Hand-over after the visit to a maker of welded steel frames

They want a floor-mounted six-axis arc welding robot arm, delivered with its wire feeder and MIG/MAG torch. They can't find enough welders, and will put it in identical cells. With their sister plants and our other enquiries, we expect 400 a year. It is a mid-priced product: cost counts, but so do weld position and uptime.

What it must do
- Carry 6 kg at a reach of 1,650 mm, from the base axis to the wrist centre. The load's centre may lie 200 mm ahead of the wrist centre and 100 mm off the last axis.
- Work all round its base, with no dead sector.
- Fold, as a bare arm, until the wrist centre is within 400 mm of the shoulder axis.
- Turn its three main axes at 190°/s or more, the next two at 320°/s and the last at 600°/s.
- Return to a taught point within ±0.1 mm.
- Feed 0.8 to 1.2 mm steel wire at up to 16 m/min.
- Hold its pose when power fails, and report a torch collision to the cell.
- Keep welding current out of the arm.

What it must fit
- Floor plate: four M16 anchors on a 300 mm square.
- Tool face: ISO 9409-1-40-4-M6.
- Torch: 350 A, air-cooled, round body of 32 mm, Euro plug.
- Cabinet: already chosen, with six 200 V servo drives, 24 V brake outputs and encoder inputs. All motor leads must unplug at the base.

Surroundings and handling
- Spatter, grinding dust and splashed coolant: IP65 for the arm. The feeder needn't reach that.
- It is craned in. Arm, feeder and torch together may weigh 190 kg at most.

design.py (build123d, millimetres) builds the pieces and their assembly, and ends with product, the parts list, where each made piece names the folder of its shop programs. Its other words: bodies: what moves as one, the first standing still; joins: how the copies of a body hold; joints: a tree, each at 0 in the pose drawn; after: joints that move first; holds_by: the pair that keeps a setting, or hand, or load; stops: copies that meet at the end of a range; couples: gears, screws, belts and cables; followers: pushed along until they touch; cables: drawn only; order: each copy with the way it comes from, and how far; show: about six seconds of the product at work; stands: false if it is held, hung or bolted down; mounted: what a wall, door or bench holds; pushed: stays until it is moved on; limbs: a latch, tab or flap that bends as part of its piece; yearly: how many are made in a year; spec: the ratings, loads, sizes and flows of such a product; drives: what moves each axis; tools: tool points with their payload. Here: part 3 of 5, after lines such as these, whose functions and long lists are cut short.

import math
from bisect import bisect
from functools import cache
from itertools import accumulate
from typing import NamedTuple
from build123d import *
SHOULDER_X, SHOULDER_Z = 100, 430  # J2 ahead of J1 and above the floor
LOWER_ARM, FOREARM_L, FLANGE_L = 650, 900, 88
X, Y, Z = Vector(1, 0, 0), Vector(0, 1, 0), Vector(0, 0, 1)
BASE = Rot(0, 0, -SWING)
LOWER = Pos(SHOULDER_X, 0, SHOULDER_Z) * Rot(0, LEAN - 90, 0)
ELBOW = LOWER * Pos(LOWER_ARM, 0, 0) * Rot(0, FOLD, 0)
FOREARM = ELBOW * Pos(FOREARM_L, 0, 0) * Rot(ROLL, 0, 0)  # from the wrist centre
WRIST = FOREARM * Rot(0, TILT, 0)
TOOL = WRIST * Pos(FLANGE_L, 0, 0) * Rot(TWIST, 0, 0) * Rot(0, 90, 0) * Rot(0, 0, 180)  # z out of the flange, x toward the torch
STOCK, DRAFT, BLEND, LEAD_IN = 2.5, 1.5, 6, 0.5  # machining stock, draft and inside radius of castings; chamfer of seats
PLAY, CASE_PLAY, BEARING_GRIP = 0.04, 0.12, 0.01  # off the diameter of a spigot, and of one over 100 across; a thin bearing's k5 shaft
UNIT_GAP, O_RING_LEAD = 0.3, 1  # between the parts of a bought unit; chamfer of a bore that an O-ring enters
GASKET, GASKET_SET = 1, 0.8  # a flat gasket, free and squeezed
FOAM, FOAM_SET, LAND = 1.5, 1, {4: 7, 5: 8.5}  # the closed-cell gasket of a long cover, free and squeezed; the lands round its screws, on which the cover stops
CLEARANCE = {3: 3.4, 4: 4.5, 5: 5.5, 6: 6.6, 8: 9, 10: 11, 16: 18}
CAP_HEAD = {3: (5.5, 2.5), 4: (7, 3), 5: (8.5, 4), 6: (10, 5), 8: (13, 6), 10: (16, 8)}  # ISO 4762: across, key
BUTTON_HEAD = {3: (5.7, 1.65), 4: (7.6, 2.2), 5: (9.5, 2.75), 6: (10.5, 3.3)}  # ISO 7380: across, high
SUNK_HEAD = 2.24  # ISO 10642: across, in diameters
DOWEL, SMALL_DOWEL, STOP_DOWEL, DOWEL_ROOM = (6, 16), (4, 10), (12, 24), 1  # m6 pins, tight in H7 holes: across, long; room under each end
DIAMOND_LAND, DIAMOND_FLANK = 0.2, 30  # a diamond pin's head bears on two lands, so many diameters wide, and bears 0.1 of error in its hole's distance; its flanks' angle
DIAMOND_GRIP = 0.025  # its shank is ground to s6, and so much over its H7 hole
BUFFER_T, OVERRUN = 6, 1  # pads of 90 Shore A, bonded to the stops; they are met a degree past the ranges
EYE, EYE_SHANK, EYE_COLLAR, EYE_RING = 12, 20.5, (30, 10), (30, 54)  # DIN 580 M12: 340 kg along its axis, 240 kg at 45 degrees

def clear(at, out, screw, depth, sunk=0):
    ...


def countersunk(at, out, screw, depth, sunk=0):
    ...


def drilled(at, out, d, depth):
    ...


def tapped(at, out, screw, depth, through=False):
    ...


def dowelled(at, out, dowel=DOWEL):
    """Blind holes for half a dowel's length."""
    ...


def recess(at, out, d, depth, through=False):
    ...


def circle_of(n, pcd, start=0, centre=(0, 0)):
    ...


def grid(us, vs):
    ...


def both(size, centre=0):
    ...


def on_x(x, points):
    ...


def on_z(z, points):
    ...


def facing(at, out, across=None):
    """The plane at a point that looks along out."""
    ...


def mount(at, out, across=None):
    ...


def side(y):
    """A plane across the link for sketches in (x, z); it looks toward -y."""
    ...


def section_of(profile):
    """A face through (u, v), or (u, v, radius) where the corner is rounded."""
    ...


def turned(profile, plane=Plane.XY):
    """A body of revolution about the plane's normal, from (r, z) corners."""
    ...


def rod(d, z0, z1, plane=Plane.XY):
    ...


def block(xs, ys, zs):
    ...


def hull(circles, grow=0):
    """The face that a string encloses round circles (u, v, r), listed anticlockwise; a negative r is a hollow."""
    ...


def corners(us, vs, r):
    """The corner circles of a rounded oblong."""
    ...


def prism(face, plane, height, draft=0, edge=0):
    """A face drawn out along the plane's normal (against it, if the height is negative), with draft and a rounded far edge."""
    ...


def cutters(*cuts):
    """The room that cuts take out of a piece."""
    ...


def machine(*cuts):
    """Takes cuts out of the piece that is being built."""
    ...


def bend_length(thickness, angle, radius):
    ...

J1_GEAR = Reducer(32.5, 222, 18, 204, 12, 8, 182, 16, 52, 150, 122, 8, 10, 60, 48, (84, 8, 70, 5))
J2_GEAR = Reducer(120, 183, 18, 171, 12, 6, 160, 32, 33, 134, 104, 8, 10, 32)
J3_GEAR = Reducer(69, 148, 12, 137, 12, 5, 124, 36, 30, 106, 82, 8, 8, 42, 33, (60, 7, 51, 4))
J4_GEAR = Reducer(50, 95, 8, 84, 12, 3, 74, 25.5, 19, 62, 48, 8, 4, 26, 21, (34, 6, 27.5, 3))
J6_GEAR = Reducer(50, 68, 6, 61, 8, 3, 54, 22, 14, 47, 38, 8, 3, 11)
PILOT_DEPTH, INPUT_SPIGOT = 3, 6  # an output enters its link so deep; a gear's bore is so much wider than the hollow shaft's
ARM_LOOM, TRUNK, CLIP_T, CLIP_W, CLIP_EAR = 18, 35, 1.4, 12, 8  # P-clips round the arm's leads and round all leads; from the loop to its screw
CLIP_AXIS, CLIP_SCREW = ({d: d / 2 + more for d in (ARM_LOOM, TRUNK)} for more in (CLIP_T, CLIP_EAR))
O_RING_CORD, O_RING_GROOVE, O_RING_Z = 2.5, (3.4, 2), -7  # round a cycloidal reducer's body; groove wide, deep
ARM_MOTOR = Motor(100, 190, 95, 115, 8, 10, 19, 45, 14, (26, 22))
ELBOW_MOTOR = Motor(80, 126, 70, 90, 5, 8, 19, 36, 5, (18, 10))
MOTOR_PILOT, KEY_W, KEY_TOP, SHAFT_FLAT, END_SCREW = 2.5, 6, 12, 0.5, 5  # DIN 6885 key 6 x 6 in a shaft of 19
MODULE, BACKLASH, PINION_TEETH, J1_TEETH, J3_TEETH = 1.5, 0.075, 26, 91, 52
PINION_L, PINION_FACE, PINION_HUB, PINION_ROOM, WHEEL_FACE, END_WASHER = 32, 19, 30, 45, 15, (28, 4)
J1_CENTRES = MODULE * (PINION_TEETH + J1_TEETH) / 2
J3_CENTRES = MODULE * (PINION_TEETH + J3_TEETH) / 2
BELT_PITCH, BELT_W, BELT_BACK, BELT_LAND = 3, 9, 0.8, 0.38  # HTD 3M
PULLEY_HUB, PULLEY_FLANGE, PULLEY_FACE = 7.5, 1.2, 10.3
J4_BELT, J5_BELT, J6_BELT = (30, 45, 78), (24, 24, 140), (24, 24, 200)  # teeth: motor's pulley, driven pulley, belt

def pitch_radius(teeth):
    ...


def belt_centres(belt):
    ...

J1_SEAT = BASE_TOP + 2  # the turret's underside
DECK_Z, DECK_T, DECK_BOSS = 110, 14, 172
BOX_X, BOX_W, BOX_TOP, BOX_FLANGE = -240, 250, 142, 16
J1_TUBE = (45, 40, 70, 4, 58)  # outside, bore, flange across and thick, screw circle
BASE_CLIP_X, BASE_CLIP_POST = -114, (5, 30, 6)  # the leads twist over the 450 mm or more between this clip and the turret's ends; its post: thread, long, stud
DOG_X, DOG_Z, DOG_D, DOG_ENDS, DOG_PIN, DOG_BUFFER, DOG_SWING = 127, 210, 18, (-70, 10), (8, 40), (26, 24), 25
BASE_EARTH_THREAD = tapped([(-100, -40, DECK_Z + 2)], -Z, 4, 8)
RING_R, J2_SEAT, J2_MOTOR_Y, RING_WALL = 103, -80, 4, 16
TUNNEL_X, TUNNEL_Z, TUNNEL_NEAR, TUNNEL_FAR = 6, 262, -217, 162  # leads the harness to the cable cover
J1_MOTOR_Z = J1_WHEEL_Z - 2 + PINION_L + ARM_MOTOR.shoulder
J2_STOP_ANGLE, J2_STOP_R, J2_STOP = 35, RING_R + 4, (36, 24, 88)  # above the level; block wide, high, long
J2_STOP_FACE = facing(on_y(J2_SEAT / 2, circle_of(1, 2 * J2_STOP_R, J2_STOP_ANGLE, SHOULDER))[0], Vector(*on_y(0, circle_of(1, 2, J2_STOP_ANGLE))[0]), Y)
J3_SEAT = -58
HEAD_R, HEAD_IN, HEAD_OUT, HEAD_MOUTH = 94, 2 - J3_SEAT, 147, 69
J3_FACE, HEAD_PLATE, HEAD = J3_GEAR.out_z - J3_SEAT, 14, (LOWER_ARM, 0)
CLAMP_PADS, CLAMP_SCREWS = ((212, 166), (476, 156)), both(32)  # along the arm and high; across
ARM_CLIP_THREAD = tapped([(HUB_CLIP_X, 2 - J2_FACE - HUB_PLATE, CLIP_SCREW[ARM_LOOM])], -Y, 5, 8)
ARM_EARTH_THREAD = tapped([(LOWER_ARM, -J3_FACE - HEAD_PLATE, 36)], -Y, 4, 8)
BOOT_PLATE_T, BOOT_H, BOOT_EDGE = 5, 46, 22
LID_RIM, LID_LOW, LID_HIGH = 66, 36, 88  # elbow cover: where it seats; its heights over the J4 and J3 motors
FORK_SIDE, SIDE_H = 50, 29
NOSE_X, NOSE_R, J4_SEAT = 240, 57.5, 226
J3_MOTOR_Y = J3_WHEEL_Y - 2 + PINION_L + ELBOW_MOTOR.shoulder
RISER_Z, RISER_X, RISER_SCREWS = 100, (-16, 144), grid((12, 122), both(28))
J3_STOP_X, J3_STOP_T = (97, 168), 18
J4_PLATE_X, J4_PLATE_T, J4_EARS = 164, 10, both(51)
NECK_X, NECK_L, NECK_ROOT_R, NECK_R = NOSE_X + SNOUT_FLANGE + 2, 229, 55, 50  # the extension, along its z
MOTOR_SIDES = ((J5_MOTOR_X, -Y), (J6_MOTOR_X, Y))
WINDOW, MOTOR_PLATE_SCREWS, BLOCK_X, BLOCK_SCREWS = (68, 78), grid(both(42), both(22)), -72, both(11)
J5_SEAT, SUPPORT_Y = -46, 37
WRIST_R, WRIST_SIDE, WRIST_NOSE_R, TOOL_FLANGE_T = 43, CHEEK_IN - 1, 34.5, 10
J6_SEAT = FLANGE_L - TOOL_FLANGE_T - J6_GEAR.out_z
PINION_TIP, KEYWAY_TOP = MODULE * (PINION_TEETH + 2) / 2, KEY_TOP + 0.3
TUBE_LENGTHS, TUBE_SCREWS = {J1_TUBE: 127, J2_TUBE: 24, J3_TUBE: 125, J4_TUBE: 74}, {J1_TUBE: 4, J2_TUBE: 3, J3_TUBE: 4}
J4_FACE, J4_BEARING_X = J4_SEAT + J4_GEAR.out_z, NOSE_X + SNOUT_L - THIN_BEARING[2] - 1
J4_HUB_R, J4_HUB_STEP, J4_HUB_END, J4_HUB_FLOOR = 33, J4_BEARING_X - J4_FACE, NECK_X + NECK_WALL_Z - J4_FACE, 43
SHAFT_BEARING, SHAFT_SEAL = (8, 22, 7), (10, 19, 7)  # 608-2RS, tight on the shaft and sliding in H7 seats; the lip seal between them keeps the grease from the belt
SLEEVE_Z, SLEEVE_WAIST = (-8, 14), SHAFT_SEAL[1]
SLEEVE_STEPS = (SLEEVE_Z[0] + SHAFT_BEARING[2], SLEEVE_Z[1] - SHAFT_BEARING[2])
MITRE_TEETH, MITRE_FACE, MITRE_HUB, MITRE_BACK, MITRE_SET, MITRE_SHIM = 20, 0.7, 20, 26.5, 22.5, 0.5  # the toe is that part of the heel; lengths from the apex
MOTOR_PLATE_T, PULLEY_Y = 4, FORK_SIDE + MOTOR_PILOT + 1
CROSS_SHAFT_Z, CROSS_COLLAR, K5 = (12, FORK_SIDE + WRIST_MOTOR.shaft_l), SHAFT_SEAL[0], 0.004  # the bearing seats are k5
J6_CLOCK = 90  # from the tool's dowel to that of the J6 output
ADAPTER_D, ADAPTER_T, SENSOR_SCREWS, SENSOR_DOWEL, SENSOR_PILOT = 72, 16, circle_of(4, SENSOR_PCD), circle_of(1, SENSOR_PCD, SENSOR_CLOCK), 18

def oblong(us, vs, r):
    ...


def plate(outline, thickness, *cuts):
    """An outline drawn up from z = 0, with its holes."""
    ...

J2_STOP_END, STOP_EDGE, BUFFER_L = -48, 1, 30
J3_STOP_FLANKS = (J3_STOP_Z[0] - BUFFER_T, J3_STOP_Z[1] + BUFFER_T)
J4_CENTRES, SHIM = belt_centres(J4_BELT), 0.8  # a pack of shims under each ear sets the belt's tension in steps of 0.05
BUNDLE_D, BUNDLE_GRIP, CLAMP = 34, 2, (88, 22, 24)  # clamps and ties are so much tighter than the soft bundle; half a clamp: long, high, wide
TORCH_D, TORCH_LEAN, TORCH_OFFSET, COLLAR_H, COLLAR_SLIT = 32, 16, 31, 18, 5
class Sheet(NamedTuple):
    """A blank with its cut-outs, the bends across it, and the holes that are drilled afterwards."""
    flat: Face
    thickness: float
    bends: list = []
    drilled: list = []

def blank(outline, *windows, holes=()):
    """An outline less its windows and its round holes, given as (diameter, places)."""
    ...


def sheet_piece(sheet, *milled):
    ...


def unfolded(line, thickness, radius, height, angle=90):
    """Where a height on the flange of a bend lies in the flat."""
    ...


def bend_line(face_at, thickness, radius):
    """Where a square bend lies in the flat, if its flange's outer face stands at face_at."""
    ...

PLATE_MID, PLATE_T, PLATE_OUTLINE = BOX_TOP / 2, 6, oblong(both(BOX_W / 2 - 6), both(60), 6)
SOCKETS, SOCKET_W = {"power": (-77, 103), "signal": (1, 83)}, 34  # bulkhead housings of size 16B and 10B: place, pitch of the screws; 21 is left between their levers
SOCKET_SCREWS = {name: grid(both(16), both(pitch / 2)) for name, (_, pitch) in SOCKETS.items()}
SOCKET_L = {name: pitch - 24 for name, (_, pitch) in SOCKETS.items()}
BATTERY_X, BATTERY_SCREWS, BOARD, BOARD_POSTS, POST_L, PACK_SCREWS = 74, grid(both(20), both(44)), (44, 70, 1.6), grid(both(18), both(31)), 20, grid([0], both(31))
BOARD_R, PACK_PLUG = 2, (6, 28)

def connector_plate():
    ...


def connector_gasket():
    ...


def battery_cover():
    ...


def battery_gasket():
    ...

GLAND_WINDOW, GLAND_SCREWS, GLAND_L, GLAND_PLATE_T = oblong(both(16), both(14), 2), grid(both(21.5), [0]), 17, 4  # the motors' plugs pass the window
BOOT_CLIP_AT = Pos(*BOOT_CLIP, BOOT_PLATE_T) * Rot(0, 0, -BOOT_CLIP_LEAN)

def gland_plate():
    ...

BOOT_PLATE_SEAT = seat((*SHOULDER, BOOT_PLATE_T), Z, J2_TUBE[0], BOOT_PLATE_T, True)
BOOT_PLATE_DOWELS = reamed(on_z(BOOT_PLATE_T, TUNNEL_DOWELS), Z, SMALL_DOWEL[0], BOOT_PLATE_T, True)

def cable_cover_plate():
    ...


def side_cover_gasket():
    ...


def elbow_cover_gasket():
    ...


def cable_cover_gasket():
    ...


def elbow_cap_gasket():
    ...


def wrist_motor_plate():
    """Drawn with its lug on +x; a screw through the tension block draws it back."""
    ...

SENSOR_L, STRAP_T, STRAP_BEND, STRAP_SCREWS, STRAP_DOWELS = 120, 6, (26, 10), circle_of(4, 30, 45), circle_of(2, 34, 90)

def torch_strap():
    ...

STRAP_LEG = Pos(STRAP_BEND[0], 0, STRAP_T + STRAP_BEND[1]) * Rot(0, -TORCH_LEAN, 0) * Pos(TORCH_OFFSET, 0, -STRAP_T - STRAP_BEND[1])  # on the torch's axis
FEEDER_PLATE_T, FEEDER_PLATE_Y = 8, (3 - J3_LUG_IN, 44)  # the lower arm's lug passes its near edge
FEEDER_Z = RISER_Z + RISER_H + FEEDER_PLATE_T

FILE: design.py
FEEDER_X, FEEDER_H, BAND_Y, BAND_T, BAND_R, BAND_FOOT = (-66, 264), 254, (-36, 24), 3, 24, 28
BAND_MID, WIRE_Z = sum(BAND_Y) / 2, 142
BAND_SCREWS = grid((FEEDER_X[0] + 40, FEEDER_X[1] - 40), both(16, BAND_MID))
BULKHEAD, REAR_FITTINGS, SOCKET_THREAD = 16, {"motor": 174, "wire": WIRE_Z, "signal": 110, "current": 78, "gas": 46}, 30
HINGE_X, HINGE_L, HINGE_LEAF, HINGE_T, HINGE_BARREL, HINGE_SCREWS = (-20, 86, 218), 36, 21, 3, 18, grid(both(11), [16])
CATCH_Z, CATCH_T, CATCH_W, CATCH_TIP, CATCH_LIFT = 68, 0.6, 16, (30, 3), 6  # its tip's bend: angle, radius; degrees that free the keeper
CATCH_X, CATCH_SCREWS, CATCH_ROOT, KEEPER = (-51, 29), grid((-46, -36), [0]), -31, 10  # along the catch, from the door's rim
FRAME_T, FRAME_R, FRAME_SCREWS, POSTS = 5, 8, grid((40, 90, 160), [0]), grid((FEEDER_X[0] + 32, FEEDER_X[1] - 32), (32, FEEDER_H - 32))
ROLL_D, DRIVE_X, DRIVE_WINDOW = 40, 150, (104, 130)
DRIVE_Z = WIRE_Z - ROLL_D / 2 - 0.6  # under a wire of 1.2
DRIVE_SCREWS, VALVE_AT, VALVE_SCREWS = grid(both(62, DRIVE_X), both(56, DRIVE_Z + 20)), (30, 62), grid(both(22), [-14])
LID_DEPTH, LID_T, LID_EDGE, LID_GAP, LID_DRAFT = 35, 3, 14, 0.5, 4  # the posts hold the lid's trimmed rim off the band
# A block on the frame carries the torch socket, so that it stays in line with the wire drive
SOCKET_BLOCK_T, SOCKET_BLOCK_FOOT, SOCKET_BLOCK_SCREWS = 24, BAND_Y[1] - FRAME_T - BAND_MID, both(26)
SOCKET_BLOCK_X = FEEDER_X[1] - BAND_T - SOCKET_BLOCK_T
SOCKET_BLOCK_OUTLINE = oblong((-24, SOCKET_BLOCK_FOOT), both(36), 3)
SOCKET_BLOCK_BORE = recess((0, 0, SOCKET_BLOCK_T), Z, SOCKET_THREAD + 0.2, SOCKET_BLOCK_T, True)
SOCKET_BLOCK_THREADS = tapped([(SOCKET_BLOCK_FOOT, y, SOCKET_BLOCK_T / 2) for y in SOCKET_BLOCK_SCREWS], X, 6, 14)
BUNDLE_ARM_T, BUNDLE_ARM_R, BUNDLE_ARM_Y, BUNDLE_ARM_SCREWS, BUNDLE_CLAMP_AT = 8, 12, -40, grid((-110, -88), (-6, 22)), (-384, 130)
BUNDLE_ARM = [(-122, 0), (-76, 0), (-76, 58, 8), (-220, 58, 60), (-316, 84, 10), (-286, 176, 6), (-350, 178, 4), (-352, 192, 4), (-408, 189, 14), (-420, 76, 10), (-350, 46, 30), (-232, 25, 80), (-122, 25, 4)]


def feeder_plate():
    threads = tapped(on_z(FEEDER_PLATE_T, BAND_SCREWS + FRAME_SCREWS + BUNDLE_ARM_SCREWS), Z, 6, FEEDER_PLATE_T, True)
    return Sheet(blank(oblong((-124, 250), FEEDER_PLATE_Y, 10)), FEEDER_PLATE_T, drilled=[threads, countersunk(on_z(FEEDER_PLATE_T, RISER_SCREWS), Z, 8, FEEDER_PLATE_T)])


def feeder_band():
    """Front foot, front wall, top, back wall and back foot, in one strip."""
    corner, turn = BAND_T + BAND_R, bend_length(BAND_T, 90, BAND_R)
    wall, top = FEEDER_H - 2 * corner + turn, FEEDER_X[1] - FEEDER_X[0] - 2 * corner + turn
    lines = list(accumulate([bend_line(FEEDER_X[1], BAND_T, BAND_R), wall, top, wall]))
    along = lambda k, distance: unfolded(lines[k], BAND_T, BAND_R, distance)
    feet = [(x if x > 0 else along(3, x - FEEDER_X[0]), y) for x, y in BAND_SCREWS]
    holes = [(CLEARANCE[6], feet), (SOCKET_THREAD + 0.5, [(along(0, WIRE_Z), BAND_MID)]), (BULKHEAD + 0.4, [(along(2, FEEDER_H - z), BAND_MID) for z in REAR_FITTINGS.values()])]
    outline = oblong((FEEDER_X[1] - corner - BAND_FOOT, along(3, corner + BAND_FOOT)), BAND_Y, 2)
    threads = [tapped(on_z(FEEDER_H, [(x + u, BAND_Y[0] + v) for x in HINGE_X for u, v in HINGE_SCREWS]), Z, 3, BAND_T, True),
               tapped(on_x(FEEDER_X[1], [(BAND_Y[0] - u, CATCH_Z) for u, _ in CATCH_SCREWS]), X, 3, BAND_T, True)]
    return Sheet(blank(outline, holes=holes), BAND_T, [(line, 90, BAND_R) for line in lines], threads)


def feeder_frame():
    """Drawn with x across the feeder and y backward."""
    line = bend_line(BAND_Y[1], FRAME_T, FRAME_R)
    flat = lambda x, z: (unfolded(line, FRAME_T, FRAME_R, z), -x)
    (x0, x1), foot, low, high = (FEEDER_X[0] + 16, FEEDER_X[1] - 6), (16, 184), 18, FEEDER_H - 16
    outline = section_of([(-14, -foot[1], 4), (*flat(foot[1], low), 3), (*flat(x1, low), 8), (*flat(x1, high), 8), (*flat(x0, high), 8), (*flat(x0, low), 8), (*flat(foot[0], low), 3), (-14, -foot[0], 4)])
    window = oblong(*zip(*(flat(DRIVE_X + way * (DRIVE_WINDOW[0] / 2 + 1), DRIVE_Z + 20 + way * (DRIVE_WINDOW[1] / 2 + 1)) for way in (-1, 1))), 4)
    holes = clear([(y, -x, FRAME_T) for x, y in FRAME_SCREWS], Z, 6, FRAME_T)
    wall = lambda points: [(BAND_Y[1], -x, z) for x, z in points]
    socket = clear(wall([(SOCKET_BLOCK_X + SOCKET_BLOCK_T / 2, WIRE_Z + z) for z in SOCKET_BLOCK_SCREWS]), X, 6, FRAME_T)
    threads = [tapped(wall(DRIVE_SCREWS), X, 4, FRAME_T, True), tapped(wall([(VALVE_AT[0] + u, VALVE_AT[1] + v) for u, v in VALVE_SCREWS]), X, 4, FRAME_T, True)]
    return Sheet(blank(outline, window), FRAME_T, [(line, 90, FRAME_R)], [*threads, tapped(wall(POSTS), X, 4, FRAME_T, True), socket, holes])


def bundle_arm():
    """Drawn with x toward the near side and y forward."""
    line = bend_line(-BUNDLE_ARM_Y, BUNDLE_ARM_T, BUNDLE_ARM_R)
    flat = lambda x, z: (unfolded(line, BUNDLE_ARM_T, BUNDLE_ARM_R, z) if z else -34, x)
    outline = section_of([(*flat(x, z), *r) for x, z, *r in BUNDLE_ARM])
    threads = tapped([(-BUNDLE_ARM_Y, BUNDLE_CLAMP_AT[0], BUNDLE_CLAMP_AT[1] + z) for z in CLAMP_SCREWS], X, 6, BUNDLE_ARM_T, True)
    holes = clear([(-y, x, BUNDLE_ARM_T) for x, y in BUNDLE_ARM_SCREWS], Z, 6, BUNDLE_ARM_T)
    return Sheet(outline, BUNDLE_ARM_T, [(line, 90, BUNDLE_ARM_R)], [threads, holes])


def lid_catch():
    """A spring leaf. Its tip rides up the keeper's head as the door shuts, and its hole drops over it; a finger lifts the tip."""
    flat = blank(oblong(CATCH_X, both(CATCH_W / 2), 3), holes=[(CLEARANCE[3], CATCH_SCREWS), (CAP_HEAD[3][0] + 0.5, [(KEEPER, 0)])])
    return Sheet(flat, CATCH_T, [(KEEPER + 8, *CATCH_TIP)])


def make_lid_catch():
    return sheet_piece(lid_catch())


def stop_buffer(height):
    return Sheet(oblong(both(BUFFER_L / 2), both(height / 2), 2), BUFFER_T)


def make_j2_buffer():
    return sheet_piece(stop_buffer(J2_STOP[1]))


def make_j3_buffer():
    return sheet_piece(stop_buffer(J3_STOP_T))


def make_connector_plate():
    return sheet_piece(connector_plate())


def make_connector_gasket():
    return sheet_piece(connector_gasket())


def make_battery_cover():
    return sheet_piece(battery_cover())


def make_gland_plate():
    return sheet_piece(gland_plate())


def make_cable_cover_plate():
    return sheet_piece(cable_cover_plate(), BOOT_PLATE_SEAT, BOOT_PLATE_DOWELS)


def make_side_cover_gasket():
    return sheet_piece(side_cover_gasket())


def make_elbow_cover_gasket():
    return sheet_piece(elbow_cover_gasket())


def make_cable_cover_gasket():
    return sheet_piece(cable_cover_gasket())


def make_elbow_cap_gasket():
    return sheet_piece(elbow_cap_gasket())


def make_battery_gasket():
    return sheet_piece(battery_gasket())


def make_wrist_motor_plate():
    return sheet_piece(wrist_motor_plate())


def make_torch_strap():
    return sheet_piece(torch_strap())


def make_feeder_plate():
    return sheet_piece(feeder_plate())


def make_feeder_band():
    return sheet_piece(feeder_band())


def make_feeder_frame():
    return sheet_piece(feeder_frame())


def make_bundle_arm():
    return sheet_piece(bundle_arm())


FEEDER_MID = (sum(FEEDER_X) / 2, FEEDER_H / 2)
LID_OUTLINE = corners(both((FEEDER_X[1] - FEEDER_X[0]) / 2), both(FEEDER_H / 2 - 0.5), BAND_T + BAND_R)
FEEDER_LID_HOLES = countersunk(on_z(LID_DEPTH + LID_T, [(x - FEEDER_MID[0], z - FEEDER_MID[1]) for x, z in POSTS]), Z, 4, LID_T)
DOOR_PLAY = (0.15, 0.04)  # for the scatter of the formed shell: at its trimmed rim, and under the hinges
# Places on the door's rim, z out of its drafted wall: the hinges' leaves with y toward the band, and the catch's keeper
DOOR_LEAVES = [mount((x - FEEDER_MID[0], FEEDER_H / 2 - 0.5 + DOOR_PLAY[1], LID_GAP - DOOR_PLAY[0]), Y) * Rot(LID_DRAFT, 0, 0) for x in HINGE_X]
DOOR_KEEPER = mount((FEEDER_X[1] - FEEDER_MID[0], CATCH_Z - FEEDER_MID[1] - 0.5, LID_GAP), X, -Z) * Rot(0, -LID_DRAFT, 0) * Pos(-KEEPER, 0, 0)

DOOR_FIXINGS = [leaf * Pos(u, -v, 0) for leaf in DOOR_LEAVES for u, v in HINGE_SCREWS] + [DOOR_KEEPER]
DOOR_HOLES = [clear([(place * Pos(0, 0, 0.5)).position], place.z_axis.direction, 3, LID_T + 1) for place in DOOR_FIXINGS]


def feeder_lid_form(wall=LID_T):
    return prism(hull(LID_OUTLINE, -wall), Plane.XY.offset(LID_GAP), LID_DEPTH + LID_T - LID_GAP - wall, LID_DRAFT, LID_EDGE - wall)


def feeder_shell(*holes):
    with BuildPart() as shell:
        add(feeder_lid_form(0))
        add(feeder_lid_form(), mode=Mode.SUBTRACT)
        machine(*holes)
    return shell.part


def make_feeder_lid():
    return feeder_shell(FEEDER_LID_HOLES)


def make_feeder_door():
    return feeder_shell(*DOOR_HOLES)


def make_socket_block():
    return plate(SOCKET_BLOCK_OUTLINE, SOCKET_BLOCK_T, SOCKET_BLOCK_BORE, SOCKET_BLOCK_THREADS)


def make_battery_board():
    return plate(oblong(both(BOARD[0] / 2), both(BOARD[1] / 2), BOARD_R), BOARD[2], drilled(on_z(BOARD[2], BOARD_POSTS), Z, 3.2, BOARD[2]))


# ---------------------------------------------------------------- Bought pieces
def hexagon(across, z0, z1):
    return prism(Face(Wire.make_polygon(circle_of(6, across / math.cos(math.pi / 6)))), Plane.XY.offset(z0), z1 - z0)


def solid_of(*bodies, less=()):
    with BuildPart() as part:
        add(list(bodies))
        if less:
            add(list(less), mode=Mode.SUBTRACT)
    return part.part


@cache
def make_screw(standard, d, length):
    shank = [(0, -length), (0.42 * d, -length), (d / 2, 0.08 * d - length)]
    if standard == "ISO4762":
        r, key = CAP_HEAD[d][0] / 2, CAP_HEAD[d][1]
        return solid_of(turned([*shank, (d / 2, 0), (r, 0), (r, 0.9 * d), (r - 0.1 * d, d), (0, d)]), less=[hexagon(key, 0.45 * d, d)])
    if standard == "ISO7380":
        r, high = BUTTON_HEAD[d][0] / 2, BUTTON_HEAD[d][1]
        return solid_of(turned([*shank, (d / 2, 0), (r, 0), (r, 0.15 * high), (0.9 * r, 0.4 * high), (0.45 * r, high), (0, high)]), less=[hexagon(0.6 * d, 0.4 * high, high)])
    if standard == "ISO10642":
        return solid_of(turned([*shank, (d / 2, (1 - SUNK_HEAD) * d / 2), (SUNK_HEAD * d / 2, 0), (0, 0)]), less=[hexagon(0.6 * d, -0.4 * d, 0)])
    return solid_of(turned([*shank, (d / 2, 0), (0, 0)]), less=[hexagon(d / 2, -0.4 * length, 0)])  # ISO 4026


def make_ring(bore, d, z0, z1):
    return solid_of(rod(d, z0, z1), less=[rod(bore, z0, z1)])


def make_spacer(z0, z1):
    return make_ring(SHAFT_BEARING[0] + 0.1, 11, z0, z1)


def make_bearing_rings(bore, d, width):
    """The inner ring with its row of balls, and the outer ring with the groove in which they hold it."""
    pitch, ball = (bore + d) / 2, (d - bore) / 4
    row = lambda across: Solid.make_torus(pitch / 2, across / 2, Plane.XY.offset(width / 2))
    return solid_of(make_ring(bore, pitch - ball / 2, 0, width), row(ball)), solid_of(make_ring(pitch + ball / 2, d, 0, width), less=[row(ball + PLAY)])


def make_lip_seal(shaft, d, width):
    """Its lip is tight on the shaft, and its rubber coat in the bore."""
    r, big = shaft / 2 - 0.4, d / 2 + 0.1
    return solid_of(turned([(r + 1.5, 0), (big - 0.5, 0), (big, 0.7), (big, width), (big - 2, width), (big - 2, 2), (r + 2.4, 2), (r + 2.4, width - 0.5), (r + 1.5, width - 0.5), (r, 0.72 * width), (r + 1.5, 2)]))


def make_o_ring(gear):
    return solid_of(Solid.make_torus(gear.body_d / 2 - O_RING_GROOVE[1] + O_RING_CORD / 2, O_RING_CORD / 2))


def reducer_threads(gear):
    return tapped(on_z(gear.out_z, gear.out_holes()), Z, gear.out_screw, 2 * gear.out_screw)


def input_threads(gear):
    return tapped(on_z(-gear.depth - gear.head[1], gear.input_holes()), -Z, gear.head[3], gear.head[1] - UNIT_GAP, True)


def carrier_bottom(gear):
    return min(6 - gear.depth, gear.out_z - 12) if gear.body_d > 100 else 2


def make_reducer_case(gear):
    r, top, (z0, z1) = (gear.body_d - (CASE_PLAY if gear.body_d > 100 else PLAY)) / 2, gear.out_z - gear.proud, sorted((0, gear.flange_t))
    bore, room, floor = gear.shaft_d / 2 + UNIT_GAP, gear.out_d / 2 + UNIT_GAP, carrier_bottom(gear) - UNIT_GAP
    groove = [(gear.body_d / 2 - O_RING_GROOVE[1] if way else r, O_RING_Z + end * O_RING_GROOVE[0] / 2) for way, end in ((0, -1), (1, -1), (1, 1), (0, 1))] if gear.body_d > 100 else []
    back = [(r - 0.8, -gear.depth), (r, 0.8 - gear.depth), *groove, (r, 0)] if gear.flange_t > 0 else []
    with BuildPart() as case:
        add(turned([(bore, -gear.depth), *back, (gear.flange_d / 2, z0), (gear.flange_d / 2, z1), (r, z1), (r, top - 0.5), (r - 0.5, top), (room, top), (room, floor), (bore, floor)]))
        machine(clear(on_z(z1, gear.flange_holes()), Z, gear.screw, z1 - z0))
    return case.part


def make_reducer_output(gear):
    r, bore, top, floor = (gear.out_d - PLAY) / 2, gear.shaft_d / 2 + UNIT_GAP, gear.out_z, carrier_bottom(gear)
    inside = [(bore, top)] if gear.bore else [(0, top), (0, top - 5), (bore, top - 5)]
    with BuildPart() as output:
        add(turned([(bore, floor), (r, floor), (r, top - LEAD_IN), (r - LEAD_IN, top), *inside]))
        machine(reducer_threads(gear), dowelled(on_z(top, gear.dowel()), Z, gear.pin()))
    return output.part


def make_hollow_input(gear):
    head, back, bore = (gear.head[0] - PLAY) / 2, -gear.depth - gear.head[1], gear.bore / 2
    spigot = [(bore, back - 3), (bore + (INPUT_SPIGOT - PLAY) / 2, back - 3), (bore + (INPUT_SPIGOT - PLAY) / 2, back)] if gear.body_d > 100 else [(bore, back)]
    with BuildPart() as shaft:
        add(turned([*spigot, (head, back), (head, -gear.depth - UNIT_GAP), (gear.shaft_d / 2, -gear.depth - UNIT_GAP), (gear.shaft_d / 2, gear.out_z - 1), (bore, gear.out_z - 1)]))
        machine(input_threads(gear))
    return shaft.part


def flatted(d, z0, z1, flat):
    return solid_of(rod(d - PLAY / 2, z0, z1), less=[block((d / 2 - SHAFT_FLAT, d), both(d), flat)])


def make_solid_input(gear, end):
    return flatted(gear.shaft_d, end, gear.out_z - 5 - UNIT_GAP, (end, -gear.depth - 1))


def make_j6_input():
    """Its shoulder and a shim set the mitre gear's distance, and take its thrust."""
    end, shoulder = CROSS_SHAFT_Z[0] - J6_SEAT, MITRE_BACK + MITRE_SHIM - J6_SEAT
    return solid_of(flatted(SHAFT_BEARING[0], end, shoulder, (end, shoulder - 1)), rod(J6_GEAR.shaft_d, shoulder, J6_GEAR.out_z - 5 - UNIT_GAP))


J2_INPUT_BACK, J2_INPUT_TIP, J2_END_SEAT = J2_SEAT - J2_MOTOR_Y + ARM_MOTOR.shoulder, J2_GEAR.out_z - 5 - UNIT_GAP, -1
J2_INPUT_HOLE = clear([(0, 0, J2_INPUT_TIP)], Z, END_SCREW, J2_INPUT_TIP - J2_INPUT_BACK, J2_INPUT_TIP - J2_END_SEAT)


def make_j2_input_gear():
    """An end screw draws it onto the shoulder of the motor's shaft"""
    back, depth = J2_INPUT_BACK, ARM_MOTOR.shaft_l - ARM_MOTOR.shoulder + 1
    way = [rod(ARM_MOTOR.shaft_d, back, back + depth), block((0, KEYWAY_TOP), both(KEY_W / 2), (back, back + depth))]
    return solid_of(rod(J2_GEAR.shaft_d, back, J2_INPUT_TIP), less=way + cutters(J2_INPUT_HOLE))


def motor_neck(motor):
    return motor.shaft_d + 6 * bool(motor.shoulder)


def make_motor_case(motor):
    half, end = motor.square / 2, -motor.length
    octagon = lambda apothem: Face(Wire.make_polygon(circle_of(8, 2 * apothem / math.cos(math.pi / 8), 22.5)))
    with BuildPart() as case:
        add([prism(oblong(both(half), both(half), 0.08 * motor.square), Plane.XY, -motor.flange_t), rod(motor.pilot_d - PLAY, 0, MOTOR_PILOT),
             prism(octagon(half), Plane.XY, 0.56 * end), prism(octagon(half - 1), Plane.XY, 0.76 * end),  # stator, brake
             turned([(0, 0), (half - 3, 0), (half - 3, end, 4), (0, end)]),  # encoder
             *(block((half - 6, x), both(motor.plug[0] / 2), both(motor.plug[0] / 2, z)) for x, _, z in motor.plugs())])
        add([rod(motor_neck(motor) + 2 * UNIT_GAP, MOTOR_PILOT, -12), rod(half + 2 * UNIT_GAP, UNIT_GAP - 12, 0.5 * end - UNIT_GAP)], mode=Mode.SUBTRACT)
        machine(clear(on_z(0, motor.holes()), Z, motor.screw, motor.flange_t))
    return case.part


def shaft_thread(motor):
    return tapped([(0, 0, motor.shaft_l)], Z, END_SCREW, 14)


def make_motor_rotor(motor):
    with BuildPart() as rotor:
        add([rod(motor.square / 2, -12, -motor.length / 2), rod(motor_neck(motor) - PLAY / 2, -12, motor.shoulder or 1)])
        if motor.shoulder:
            add([rod(motor.shaft_d - PLAY / 2, 0, motor.shaft_l), block((0, KEY_TOP), both(KEY_W / 2 - 0.01), (motor.shoulder + 3, motor.shaft_l - 3))])
            machine(shaft_thread(motor))
        else:
            add(flatted(motor.shaft_d, 0, motor.shaft_l, (MOTOR_PILOT + 1, motor.shaft_l)))
    return rotor.part


SET_SCREW = (4, 4)


def set_thread(bore, hub, z):
    return tapped([(hub / 2, 0, z)], X, SET_SCREW[0], (hub - bore) / 2 + 1, True)


def pulley_outline(teeth):
    """A groove lies half a pitch off +x."""
    r = pitch_radius(teeth) - BELT_LAND
    groove = [(r, -1.1), (r - 1.28, -0.75), (r - 1.28, 0.75), (r, 1.1)]
    return Face(Wire.make_polygon([Vector(u - 0.05, v).rotate(Axis.Z, 360 * (k + 0.5) / teeth) for k in range(teeth) for u, v in groove]))


J4_PULLEY_Z, J4_PULLEY_WEB = (-2, 12), 8
J4_PULLEY_HOLES = clear(on_z(J4_PULLEY_WEB, J4_GEAR.input_holes()), Z, J4_GEAR.head[3], J4_PULLEY_WEB)


def make_j4_pulley():
    """Without hub or flanges; it is screwed to the J4 unit's hollow shaft."""
    (low, high), recess_d = J4_PULLEY_Z, J4_GEAR.head[0]
    return solid_of(prism(pulley_outline(J4_BELT[1]), Plane.XY.offset(low), high - low),
                    less=[rod(J4_GEAR.bore, low, high), rod(recess_d, low, 0), rod(recess_d, J4_PULLEY_WEB, high), *cutters(J4_PULLEY_HOLES)])


def make_timing_pulley(teeth, bore):
    r, low, outline = pitch_radius(teeth) - BELT_LAND, PULLEY_HUB + PULLEY_FLANGE, pulley_outline(teeth)
    with BuildPart() as pulley:
        add([rod(2 * bore, 0, PULLEY_HUB), rod(2 * r + 4, PULLEY_HUB, low), prism(outline, Plane.XY.offset(low), PULLEY_FACE), rod(2 * r + 4, low + PULLEY_FACE, low + PULLEY_FACE + PULLEY_FLANGE)])
        add([rod(bore, 0, 30), *cutters(set_thread(bore, 2 * bore, PULLEY_HUB / 2))], mode=Mode.SUBTRACT)
    return pulley.part


def belt_geometry(belt):
    r1, r2, centres = pitch_radius(belt[0]), pitch_radius(belt[1]), belt_centres(belt)
    a = math.asin((r1 - r2) / centres)
    return r1, r2, centres, a, centres * math.cos(a)


def belt_point(belt, s, h):
    """The point that lies s along the loop, clockwise from the top of the motor's pulley, and h outside the pitch line."""
    r1, r2, centres, a, run = belt_geometry(belt)
    wrap = r2 * (math.pi - 2 * a)
    if s < run:
        return (r1 + h) * math.sin(a) + s * math.cos(a), (r1 + h) * math.cos(a) - s * math.sin(a)
    if s < run + wrap:
        turn = math.pi / 2 - a - (s - run) / r2
        return centres + (r2 + h) * math.cos(turn), (r2 + h) * math.sin(turn)
    s -= run + wrap
    if s < run:
        return centres + (r2 + h) * math.sin(a) - s * math.cos(a), -(r2 + h) * math.cos(a) - s * math.sin(a)
    turn = a - math.pi / 2 - (s - run) / r1
    return (r1 + h) * math.cos(turn), (r1 + h) * math.sin(turn)


def belt_phases(belt):
    """How far each pulley is turned from the line of centres, so that the belt's teeth lie in its grooves."""
    _, r2, _, a, run = belt_geometry(belt)
    return (90 - math.degrees(a)) % (360 / belt[0]), (90 - math.degrees(a - run / r2)) % (360 / belt[1])


def make_belt(belt):
    r1, r2, centres, *_ = belt_geometry(belt)
    tooth = [(-0.95, -BELT_LAND), (-0.5, -BELT_LAND - 1.15), (0.5, -BELT_LAND - 1.15), (0.95, -BELT_LAND)]
    inside = Wire.make_polygon([belt_point(belt, (k + 0.5) * BELT_PITCH + u, h) for k in range(belt[2]) for u, h in tooth])
    with BuildPart() as loop:
        add(prism(Face(hull([(0, 0, r1), (centres, 0, r2)], BELT_BACK).outer_wire(), [inside]), Plane.XY.offset(-BELT_W / 2), BELT_W))
    return loop.part


def make_mitre_gear():
    """Its apex is the origin, a tooth stands on +x."""
    r, slant = MODULE * MITRE_TEETH / 2, math.sqrt(0.5)
    heel = lambda high, across: Vector(r + high * slant, across, r - high * slant)
    flank = [(-1.6 * MODULE, 0.98 * MODULE), (-0.6 * MODULE, 0.9 * MODULE), (0, 0.73 * MODULE), (0.95 * MODULE, 0.3 * MODULE)]
    outline = [heel(high, across) for high, across in flank] + [heel(high, -across) for high, across in flank[::-1]]
    tooth = Solid.make_loft([Wire.make_polygon([p * f for p in outline]) for f in (MITRE_FACE, 1)], True)
    root, bore = heel(-1.25 * MODULE, 0), SHAFT_BEARING[0] / 2
    toe = root * (MITRE_FACE - 0.02)
    with BuildPart() as gear:
        add(turned([(bore, toe.Z), (toe.X, toe.Z), (root.X * 1.02, root.Z * 1.02), (12, 18.5), (MITRE_HUB / 2, 18.5), (MITRE_HUB / 2, MITRE_BACK), (bore, MITRE_BACK)]))
        add([tooth.rotate(Axis.Z, 360 * k / MITRE_TEETH) for k in range(MITRE_TEETH)])
        machine(set_thread(2 * bore, MITRE_HUB, MITRE_SET))
    return gear.part


def make_eye_bolt():
    (collar, high), (inner, outer) = EYE_COLLAR, EYE_RING
    ring = Solid.make_torus((outer + inner) / 4, (outer - inner) / 4, Plane((0, 0, outer / 2 + 0.5), X, Y))
    return solid_of(rod(EYE, -EYE_SHANK, 0), turned([(0, 0), (collar / 2, 0), (collar / 2, 0.4 * high), (0.3 * collar, high), (0, high)]), ring)


def make_socket(name):
    """A bulkhead housing with a locking lever at each end."""
    half, insert = SOCKETS[name][1] / 2, SOCKET_L[name] / 2
    with BuildPart() as socket:
        add([prism(oblong(both(21.5), both(half + 5), 4), Plane.XY, 5), prism(oblong(both(21), both(half - 5.5), 5), Plane.XY, 28), prism(oblong(both(SOCKET_W / 2), both(insert), 3), Plane.XY, -18)])
        for way in (-1, 1):
            pivot, grip = (way * (half - 20), 16), (way * (half + 12), 32)
            add([rod(7, *both(28), Plane((0, y, z), Y, X)) for y, z in (pivot, grip)])
            add([prism(hull([(*pivot, 8), (*grip, 5)]), Plane.YZ.offset(x), 2) for x in (-28.5, 26.5)])
        add([prism(oblong(both(18), both(half - 8.5), 3), Plane.XY.offset(28), -18), *(rod(3, 10, 2, Plane((x, y, 0))) for x, y in grid((-10, 0, 10), (-18, -6, 6, 18)))], mode=Mode.SUBTRACT)
        machine(clear(on_z(5, SOCKET_SCREWS[name]), Z, 4, 5))
    return socket.part


def make_battery_pack():
    cells = prism(hull([(way * 6.5, 7.5, 7.3) for way in (-1, 1)]), side(26), 52)
    return solid_of(cells, prism(oblong(both(6), both(35), 3), Plane.XY, 2), less=cutters(clear(on_z(2, PACK_SCREWS), Z, 3, 2)))


def post_threads(d, length, stud):
    return [tapped([(0, 0, length)], Z, d, 3 * d)] + [tapped([(0, 0, 0)], -Z, d, 3 * d)] * (not stud)


def make_post(d, length, stud=0):
    return solid_of(hexagon(1.75 * d, 0, length), *[rod(d, -stud, 1)] if stud else [], less=cutters(*post_threads(d, length, stud)))


SHOULDER_LEADS = [(11, -5.6, 0), (5, 0, 5.9), (11, 5.6, 0), (5, 0, -5.9)]  # power and encoder of J1, then of J2: across, and place in their loom


def make_gland():
    """A frame in two halves, which closes round leads that have their plugs on, and lines the plate's window."""
    return solid_of(prism(oblong(both(28), both(17), 4), Plane.XY, GLAND_L, edge=1), prism(Face(GLAND_WINDOW.outer_wire().offset_2d(-UNIT_GAP)), Plane.XY, -GLAND_PLATE_T),
                    less=[*(rod(d + 0.1, -GLAND_PLATE_T, GLAND_L, Plane((u, v, 0))) for d, u, v in SHOULDER_LEADS), *cutters(clear(on_z(GLAND_L, GLAND_SCREWS), Z, 4, GLAND_L, 5))])


BUSH_BORE, BUSH_LIP = 36, 4


def make_cable_bush():
    r, bore = J1_TUBE[1] / 2 + 0.02, BUSH_BORE / 2
    return solid_of(turned([(bore, -10), (r - LEAD_IN, -10), (r, -9), (r, 0), (r + 2, 0), (r + 2, BUSH_LIP), (bore, BUSH_LIP, 3.5)]))


def make_cable_clip(d):
    """The cables run along y."""
    loop = facing((0, 0, CLIP_AXIS[d]), Y)
    return solid_of(rod(2 * CLIP_AXIS[d], *both(CLIP_W / 2), loop), block((-1, CLIP_SCREW[d] + 6), both(CLIP_W / 2), (0, 3)), less=[rod(d, *both(CLIP_W), loop), rod(5.3, 0, 3, Plane((CLIP_SCREW[d], 0, 0)))])


EARTH_HOLE = 4.3  # hole in the palm
EARTH_B = 8  # palm width
EARTH_T = 1.6  # palm thickness
EARTH_L = 18  # length overall
EARTH_TUBE = 4.2  # tube diameter
EARTH_INNER = 2.6  # tube bore
EARTH_BARREL = 7  # tube length for the crimp


def make_earth_lug():
    end = EARTH_L - EARTH_B / 2
    with BuildPart() as lug:
        with BuildSketch():
            Circle(EARTH_B / 2)
            with Locations((EARTH_B / 4, 0)):
                Rectangle(EARTH_B / 2 + 0.2, EARTH_B)
            Circle(EARTH_HOLE / 2, mode=Mode.SUBTRACT)
        extrude(amount=EARTH_T)
        with BuildSketch(Plane.YZ.offset(EARTH_B / 2)):  # the flat palm opens into the tube
            with Locations((0, EARTH_T / 2)):
                RectangleRounded(EARTH_B, EARTH_T, 0.2 * EARTH_T)
        with BuildSketch(Plane.YZ.offset(end - EARTH_BARREL)):
            with Locations((0, EARTH_TUBE / 2)):
                RectangleRounded(EARTH_TUBE, EARTH_TUBE, EARTH_TUBE / 2 - 0.02)  # as good as round
        loft()
        with BuildSketch(Plane.YZ.offset(end - EARTH_BARREL)):
            with Locations((0, EARTH_TUBE / 2)):
                Circle(EARTH_TUBE / 2)
        extrude(amount=EARTH_BARREL)
        with BuildSketch(Plane.YZ.offset(end)):
            with Locations((0, EARTH_TUBE / 2)):
                Circle(EARTH_INNER / 2)
        extrude(amount=-EARTH_BARREL, mode=Mode.SUBTRACT)
        with Locations((end - EARTH_BARREL + 1.3, 0, EARTH_TUBE)):
            Cylinder(0.8, EARTH_TUBE, mode=Mode.SUBTRACT)  # to see that the wire is home
    return lug.part


WRIST_PLUG = (26, 8, 10)


def make_wrist_plug():
    """Parts one lead of the wrist; it passes the J4 cable tube beside the other three."""
    return solid_of(prism(oblong(both(WRIST_PLUG[1] / 2), both(WRIST_PLUG[2] / 2), 1), Plane.YZ, WRIST_PLUG[0]))


def make_bulkhead(d, length, thread=BULKHEAD, inside=16):
    """A fitting that stands out by length, and takes a nut behind the wall."""
    return solid_of(hexagon(thread + 6, 0, 5), turned([(0, -inside), (thread / 2, -inside), (thread / 2, 2), (d / 2, 2), (d / 2, length - 8), (d / 2 - 2, length - 6), (d / 2 - 3, length), (0, length)]))


def make_panel_nut(thread):
    return solid_of(hexagon(thread + 6, 0, 5), less=[rod(thread, 0, 5)])


TORCH_PLUG_L, TORCH_PLUG_THREAD, TORCH_TERMINAL, WIRE_GUIDE, GUIDE_D = 205, 34, 56, 70, 5  # all but the first and the last count inward from the band


def make_torch_plug():
    """Euro connector with its strain relief; its guide tube enters the wire drive's outlet."""
    inside = [(0, -WIRE_GUIDE), (GUIDE_D / 2, -WIRE_GUIDE), (GUIDE_D / 2, -TORCH_TERMINAL), (9, -TORCH_TERMINAL), (9, -TORCH_PLUG_THREAD), (SOCKET_THREAD / 2, -TORCH_PLUG_THREAD), (SOCKET_THREAD / 2, 0)]
    return solid_of(turned([*inside, (25, 0), (25, 34, 3), (22, 36), (22, 130), (25, 134), (25, 150), (19, 154), (15, TORCH_PLUG_L), (0, TORCH_PLUG_L)]))


WIRE_OUT = BAND_Y[1] - BAND_MID  # the wire runs so far in front of the frame's back


def make_wire_drive():
    """Disc motor with encoder behind the flange; gearbox, wire guides, pressure roll, lever and knob in front."""
    (u, v), wire = (size / 2 for size in DRIVE_WINDOW), WIRE_Z - DRIVE_Z
    front, top = WIRE_OUT - 8, WIRE_OUT + 8
    holes = clear(on_z(0, [(x - DRIVE_X, z - DRIVE_Z) for x, z in DRIVE_SCREWS]), Z, 4, 3)
    return solid_of(prism(oblong(both(70), both(70, 20), 8), Plane.XY, -3), turned([(0, -2), (56, -2), (56, -26, 6), (20, -26), (20, -32), (0, -32)], Plane((0, 20, 0))),
                    prism(oblong(both(u), both(v, 20), 6), Plane.XY, front), *(block((way * 26, way * 50), both(8, wire), (0, top)) for way in (-1, 1)),
                    rod(ROLL_D, 0, top - 2, Plane((0, 2 * wire, 0))), block((-44, 46), (2 * wire - 4, 2 * wire + 10), (0, front + 2)),
                    rod(20, 2 * wire + 8, 82, facing((38, 0, WIRE_OUT), Y)),
                    less=[rod(12 + 2 * UNIT_GAP, 4, front), rod(GUIDE_D + 0.2, FEEDER_X[1] - WIRE_GUIDE - DRIVE_X - 1, 51, facing((0, wire, WIRE_OUT), X)), *cutters(holes), *[rod(2, -51, -25, facing((0, wire, WIRE_OUT), way)) for way in (X, -X)]])


def make_feed_roll():
    r = ROLL_D / 2
    return solid_of(turned([(0, 4 + UNIT_GAP), (6, 4 + UNIT_GAP), (6, WIRE_OUT - 6), (r, WIRE_OUT - 6), (r, WIRE_OUT - 0.6), (r - 0.6, WIRE_OUT), (r, WIRE_OUT + 0.6), (r, WIRE_OUT + 6), (0, WIRE_OUT + 6)]), hexagon(14, WIRE_OUT, WIRE_OUT + 12))


def make_gas_valve():
    return solid_of(block(both(28), (-20, 8), (0, 2)), block(both(14), both(12), (0, 26)), rod(28, 10, 46, facing((0, 0, 15), Y)), rod(9, -26, 26, facing((0, 0, 18), X)),
                    less=cutters(clear(on_z(2, VALVE_SCREWS), Z, 4, 2)))


DOOR_OPEN = 180
HINGE_AXIS = (0, -HINGE_BARREL / 2 * math.tan(math.radians(LID_DRAFT / 2)), HINGE_BARREL / 2)


def make_hinge_leaf(way):
    """The pin runs along x. way: 1 for the band's leaf, which has the outer knuckles and the pin; -1 for the door's."""
    pin, third, r = facing((0, way * HINGE_AXIS[1], HINGE_AXIS[2]), X), HINGE_L / 6, HINGE_BARREL / 2
    knuckles = [(-HINGE_L / 2, -third), (third, HINGE_L / 2)] if way > 0 else [both(third - 0.2)]
    return solid_of(prism(oblong(both(HINGE_L / 2), (way * (r + 0.5), way * HINGE_LEAF), 1), Plane.XY, HINGE_T), *(rod(HINGE_BARREL - 0.2, *xs, pin) for xs in knuckles),
                    *(block(xs, (way * 1, way * (r + 2)), (0, HINGE_T)) for xs in knuckles), *[rod(3, *both(HINGE_L / 2), pin)] * (way > 0),
                    less=[*cutters(clear(on_z(HINGE_T, [(u, way * v) for u, v in HINGE_SCREWS]), Z, 3, HINGE_T)), *[rod(3.1, *both(third), pin)] * (way < 0)])


def make_door_nut():  # ISO 10511 M3
    return solid_of(hexagon(5.5, 0, 4), less=[rod(3, 0, 4)])


SENSOR_THREADS = tapped(on_z(SENSOR_L, STRAP_SCREWS), Z, 5, 12)


def make_collision_sensor():
    pilot = (SENSOR_PILOT - PLAY) / 2
    body = turned([(0, -PILOT_DEPTH), (pilot, -PILOT_DEPTH), (pilot, 0), (ADAPTER_D / 2, 0), (ADAPTER_D / 2, 6), (29, 6), (29, 14), (32, 16), (32, 80, 3), (24, 92), (24, 102), (20, 104), (22, 110), (22, SENSOR_L), (0, SENSOR_L)])
    dowels = dowelled(on_z(0, SENSOR_DOWEL), -Z, SMALL_DOWEL), dowelled(on_z(SENSOR_L, STRAP_DOWELS), Z, SMALL_DOWEL)
    return solid_of(body, less=[*(rod(12, 6, 103, Plane((x, y, 0))) for x, y in SENSOR_SCREWS), *cutters(SENSOR_THREADS, *dowels, clear(on_z(6, SENSOR_SCREWS), Z, 5, 6))])


HANDLE_TOP, NECK_STRAIGHT, NECK_BEND, NOZZLE_L, STICK_OUT = -140, 132, (100, 22), 72, 12
NECK_THREAD = (18, 1.5, 18, 34)  # across, pitch, from, to
NOZZLE = Pos(-NECK_BEND[0], 0, NECK_STRAIGHT) * Rot(0, -NECK_BEND[1], 0) * Pos(NECK_BEND[0], 0, 0)


def make_torch_handle():
    return solid_of(turned([(0, HANDLE_TOP), (16, HANDLE_TOP), (20, HANDLE_TOP + 8), (20, -100), (18, -98), (18, -92), (20, -90), (20, -78), (0, -78)]))


def make_torch_body():
    """Its shoulder stops on the collar, and its key lies in the collar's slit."""
    shoulder, key = rod(TORCH_D + 6, -COLLAR_H - 4, -COLLAR_H), block((0, TORCH_D / 2 + 2.5), both(COLLAR_SLIT / 2 - 0.05), (-COLLAR_H, 8 - COLLAR_H))
    return solid_of(shoulder, key, turned([(0, -78), (TORCH_D / 2, -78), (TORCH_D / 2, 12), (13, 16), (13, NECK_THREAD[3]), (NECK_THREAD[0] / 2, NECK_THREAD[3]), (NECK_THREAD[0] / 2, NECK_THREAD[2] - 1), (0, NECK_THREAD[2] - 1)]))


def make_torch_neck():
    with BuildPart() as neck:
        add(rod(NECK_THREAD[0], NECK_THREAD[2], NECK_STRAIGHT))
        revolve(neck.faces().sort_by(Axis.Z)[-1], Axis((-NECK_BEND[0], 0, NECK_STRAIGHT), -Y), NECK_BEND[1])
    return neck.part


def make_torch_nozzle():
    """Gas nozzle, with the diffuser and contact tip inside."""
    return solid_of(turned([(0, 0), (12, 0), (12, NOZZLE_L - 22), (9, NOZZLE_L), (7.5, NOZZLE_L), (9.5, NOZZLE_L - 24), (9.5, 22), (5, 22), (5, 42), (3, 44), (3, NOZZLE_L - 2), (0.6, NOZZLE_L - 1),
                            (0.6, NOZZLE_L + STICK_OUT), (0, NOZZLE_L + STICK_OUT)]))


def make_cable_tie(d):
    return solid_of(make_ring(d - BUNDLE_GRIP, d + 1, -2.4, 2.4), block((d / 2 - 0.4, d / 2 + 5), both(3.5), both(3.5)))


def make_dowel(dowel):
    return solid_of(rod(dowel[0], 0, dowel[1]))


def make_diamond_pin(dowel):
    """Its round half is pressed in. Its head is relieved along x, which points at the pilot or the round dowel beside it."""
    d, length = dowel
    r, land = (d - PLAY) / 2, DIAMOND_LAND * d / 2
    flank = [(land, -r), (land + r * math.tan(math.radians(DIAMOND_FLANK)), 0), (land, r)]
    with BuildPart() as pin:
        add(turned([(0, length / 2), (r, length / 2), (r, length - LEAD_IN), (r - LEAD_IN, length), (0, length)]))
        extrude(section_of(flank + [(-u, -v) for u, v in flank]), length, dir=Z, mode=Mode.INTERSECT)
        add(rod(d + DIAMOND_GRIP, 0, length / 2))
    return pin.part


# ---------------------------------------------------------------- Where the drives sit
def turn(angle):
    return Rot(0, 0, angle)


J1_UNIT = mount((0, 0, J1_SEAT), -Z)
J1_MOTOR = mount((-J1_CENTRES, 0, J1_MOTOR_Z), -Z)
J2_UNIT = mount((SHOULDER_X, J2_SEAT, SHOULDER_Z), -Y)
J2_MOTOR = mount((SHOULDER_X, J2_MOTOR_Y, SHOULDER_Z), -Y)
J3_UNIT = ELBOW * mount((0, J3_SEAT, 0), -Y)
J3_MOTOR = ELBOW * mount((-J3_CENTRES, J3_MOTOR_Y, 0), -Y)
J3_ROTOR = J3_MOTOR * turn(180 / PINION_TEETH)
J4_UNIT = ELBOW * mount((J4_SEAT, 0, 0), X)
J4_PLATE = ELBOW * mount((J4_PLATE_X, 0, 0), X)
J4_MOTOR = J4_PLATE * Pos(J4_CENTRES, 0, 0) * turn(180)
J5_UNIT = FOREARM * mount((0, J5_SEAT, 0), Y)
J6_UNIT = WRIST * mount((J6_SEAT, 0, 0), X)
J5_MOTOR, J6_MOTOR = (FOREARM * mount((x, way.Y * FORK_SIDE, 0), way) for x, way in MOTOR_SIDES)
WRIST_MOTORS, WRIST_PLATES = [J5_MOTOR * turn(90), J6_MOTOR * turn(-90)], [motor * turn(180) for motor in (J5_MOTOR, J6_MOTOR)]
TENSION_BLOCKS = [motor * Pos(BLOCK_X, 0, 0) for motor in (J5_MOTOR, J6_MOTOR)]

PINIONS = [rotor * Pos(0, 0, motor.shoulder + PINION_L) * Rot(180, 0, 0) for rotor, motor in ((J1_MOTOR, ARM_MOTOR), (J3_ROTOR, ELBOW_MOTOR))]
END_WASHERS = [pinion * Rot(180, 0, 0) for pinion in PINIONS]
J1_WHEEL, J3_WHEEL = (unit * Pos(0, 0, -gear.depth - gear.head[1]) * Rot(180, 0, 0) for unit, gear in ((J1_UNIT, J1_GEAR), (J3_UNIT, J3_GEAR)))
J4_ROTOR = J4_MOTOR * turn(belt_phases(J4_BELT)[0] + 180)
J4_INPUT = J4_UNIT * turn(180 + belt_phases(J4_BELT)[1])
J4_PULLEY = J4_INPUT * Pos(0, 0, -J4_GEAR.depth - J4_GEAR.head[1]) * Rot(180, 0, 0)
J4_MOTOR_PULLEY = J4_ROTOR * Pos(0, 0, J4_PLATE_T + 0.5)
HUB_UP = PULLEY_Y - FORK_SIDE
WRIST_PULLEYS = [motor * Pos(x, 0, HUB_UP) * turn(phase + 90) for motor, belt in ((J5_MOTOR, J5_BELT), (J6_MOTOR, J6_BELT)) for x, phase in zip((0, belt_centres(belt)), belt_phases(belt))]
J5_INPUT = WRIST_PULLEYS[1] * Pos(0, 0, -J5_SEAT - PULLEY_Y) * Rot(180, 0, 0)
CROSS_SHAFT = WRIST_PULLEYS[3] * Pos(0, 0, -PULLEY_Y)
MITRE_LAG = math.degrees(math.atan2(*tuple((CROSS_SHAFT.inverse() * WRIST).x_axis.direction)[1::-1]))
J6_INPUT = J6_UNIT * turn(MITRE_LAG + 180 / MITRE_TEETH)
MITRES = [CROSS_SHAFT, J6_INPUT * Pos(0, 0, -J6_SEAT)]
SLEEVE = WRIST * mount((0, WRIST_SIDE, 0), Y)
SHAFT_BEARINGS = [SLEEVE * Pos(0, 0, z) for z in (SLEEVE_Z[0], SLEEVE_STEPS[1])]
SUPPORT = SLEEVE * Pos(0, 0, SUPPORT_Y - WRIST_SIDE)
J4_HUB = FOREARM * mount((J4_FACE - FOREARM_L, 0, 0), X)
NECK = J4_HUB * Pos(0, 0, NECK_X - J4_FACE)
SNOUT, J4_BEARING = ELBOW * mount((NOSE_X, 0, 0), X), J4_HUB * Pos(0, 0, J4_HUB_STEP)
J1_SLEEVE, J3_SLEEVE = BASE * Pos(0, 0, DECK_Z + 2), LOWER * mount((LOWER_ARM, -J3_FACE - HEAD_PLATE, 0), Y)
J4_SLEEVE = J4_HUB * Rot(180, 0, 0)
J1_BUSHES = [J1_SLEEVE * mount((0, 0, z), out) for z, out in ((-J1_TUBE[3], -Z), (TUBE_LENGTHS[J1_TUBE], Z))]
TOOL_FLANGE = TOOL * Pos(0, 0, -TOOL_FLANGE_T)
J5_OUTPUT, J6_OUTPUT = WRIST * mount((0, J5_SEAT, 0), Y), TOOL_FLANGE * Pos(0, 0, -J6_GEAR.out_z) * turn(J6_CLOCK)
SENSOR = TOOL * Pos(0, 0, ADAPTER_T)
STRAP = SENSOR * Pos(0, 0, SENSOR_L)
TORCH = STRAP * STRAP_LEG

TORCH_COLLAR = TORCH * Pos(0, 0, -COLLAR_H)

# ---------------------------------------------------------------- Where covers and fittings sit
PANEL = BASE * mount((BOX_X - GASKET_SET, 0, PLATE_MID), -X)
PANEL_SOCKETS = [PANEL * Pos(x, 0, PLATE_T) for x, _ in SOCKETS.values()]
BATTERY = PANEL * Pos(BATTERY_X, 0, PLATE_T + GASKET_SET)
BATTERY_INSIDE = BATTERY * Rot(0, 180, 0)
BOOT_PLATE = Location(side(TUNNEL_NEAR))
BOOT_COVER = BOOT_PLATE * Pos(0, 0, BOOT_PLATE_T + FOAM_SET)
J2_SLEEVE = mount((SHOULDER_X, TUNNEL_NEAR - BOOT_PLATE_T, SHOULDER_Z), Y)
GLAND_PLATE = Location(side(TUNNEL_FAR + GLAND_PLATE_T))
GLAND = mount((TUNNEL_X, TUNNEL_FAR + GLAND_PLATE_T, TUNNEL_Z), Y)
UNDER_COVER, UNDER_LANDS = Pos(0, 0, -GASKET_SET), Pos(0, 0, -FOAM_SET)
CLIPS = [BOOT_PLATE * BOOT_CLIP_AT, LOWER * mount(Vector(ARM_CLIP_THREAD.at[0]) - Z * CLIP_SCREW[ARM_LOOM], -Y, Z)]
BASE_CLIP = BASE * mount((BASE_CLIP_X, 0, DECK_Z + 2 - BASE_CLIP_POST[1]), -Z, Y)
EARTH_LUGS = [BASE * mount(BASE_EARTH_THREAD.at[0], -Z, -X), LOWER * mount(ARM_EARTH_THREAD.at[0], -Y, Z)]
WRIST_PLUGS = [ELBOW * Pos(60, y, z) for y, z in grid(both(4.5, 33), both(5.5, -42))]
J2_STOP_AT, J3_STOP_AT = Location(J2_STOP_FACE), ELBOW * Location(side(J3_SEAT))
DOG = Pos(DOG_X, 0, DOG_Z)
J2_BUFFERS = [J2_STOP_AT * mount((J2_STOP_END + STOP_EDGE + BUFFER_L / 2, way.Y * J2_STOP[0] / 2, J2_STOP[1] / 2), way) for way in (Y, -Y)]
J3_BUFFERS = [J3_STOP_AT * mount((J3_STOP_X[0] + STOP_EDGE + BUFFER_L / 2, y, J3_STOP_T / 2), way) for y, way in zip(J3_STOP_FLANKS, (Y, -Y))]
CAP = LOWER * mount((LOWER_ARM, -HEAD_OUT - GASKET_SET, 0), -Y)
ELBOW_LID = ELBOW * mount((0, LID_RIM + GASKET_SET, 0), Y)
SIDE_COVERS = [FOREARM * mount(way * (FORK_SIDE + FOAM_SET), way) for way in (-Y, Y)]
FEEDER = ELBOW * Pos(0, 0, FEEDER_Z)
FEEDER_PLATE = FEEDER * Pos(0, 0, -FEEDER_PLATE_T)
FEEDER_LID = FEEDER * mount((FEEDER_MID[0], BAND_Y[1], FEEDER_MID[1]), Y)
FEEDER_DOOR = FEEDER * mount((FEEDER_MID[0], BAND_Y[0] + LID_GAP - DOOR_PLAY[0], FEEDER_MID[1] + 0.5 - DOOR_PLAY[1]), -Y)  # shut on the band, and flush with its top
DOOR_NUTS = [FEEDER_DOOR * place * mount((0, 0, -LID_T - DOOR_PLAY[1]), -Z) for place in DOOR_FIXINGS]
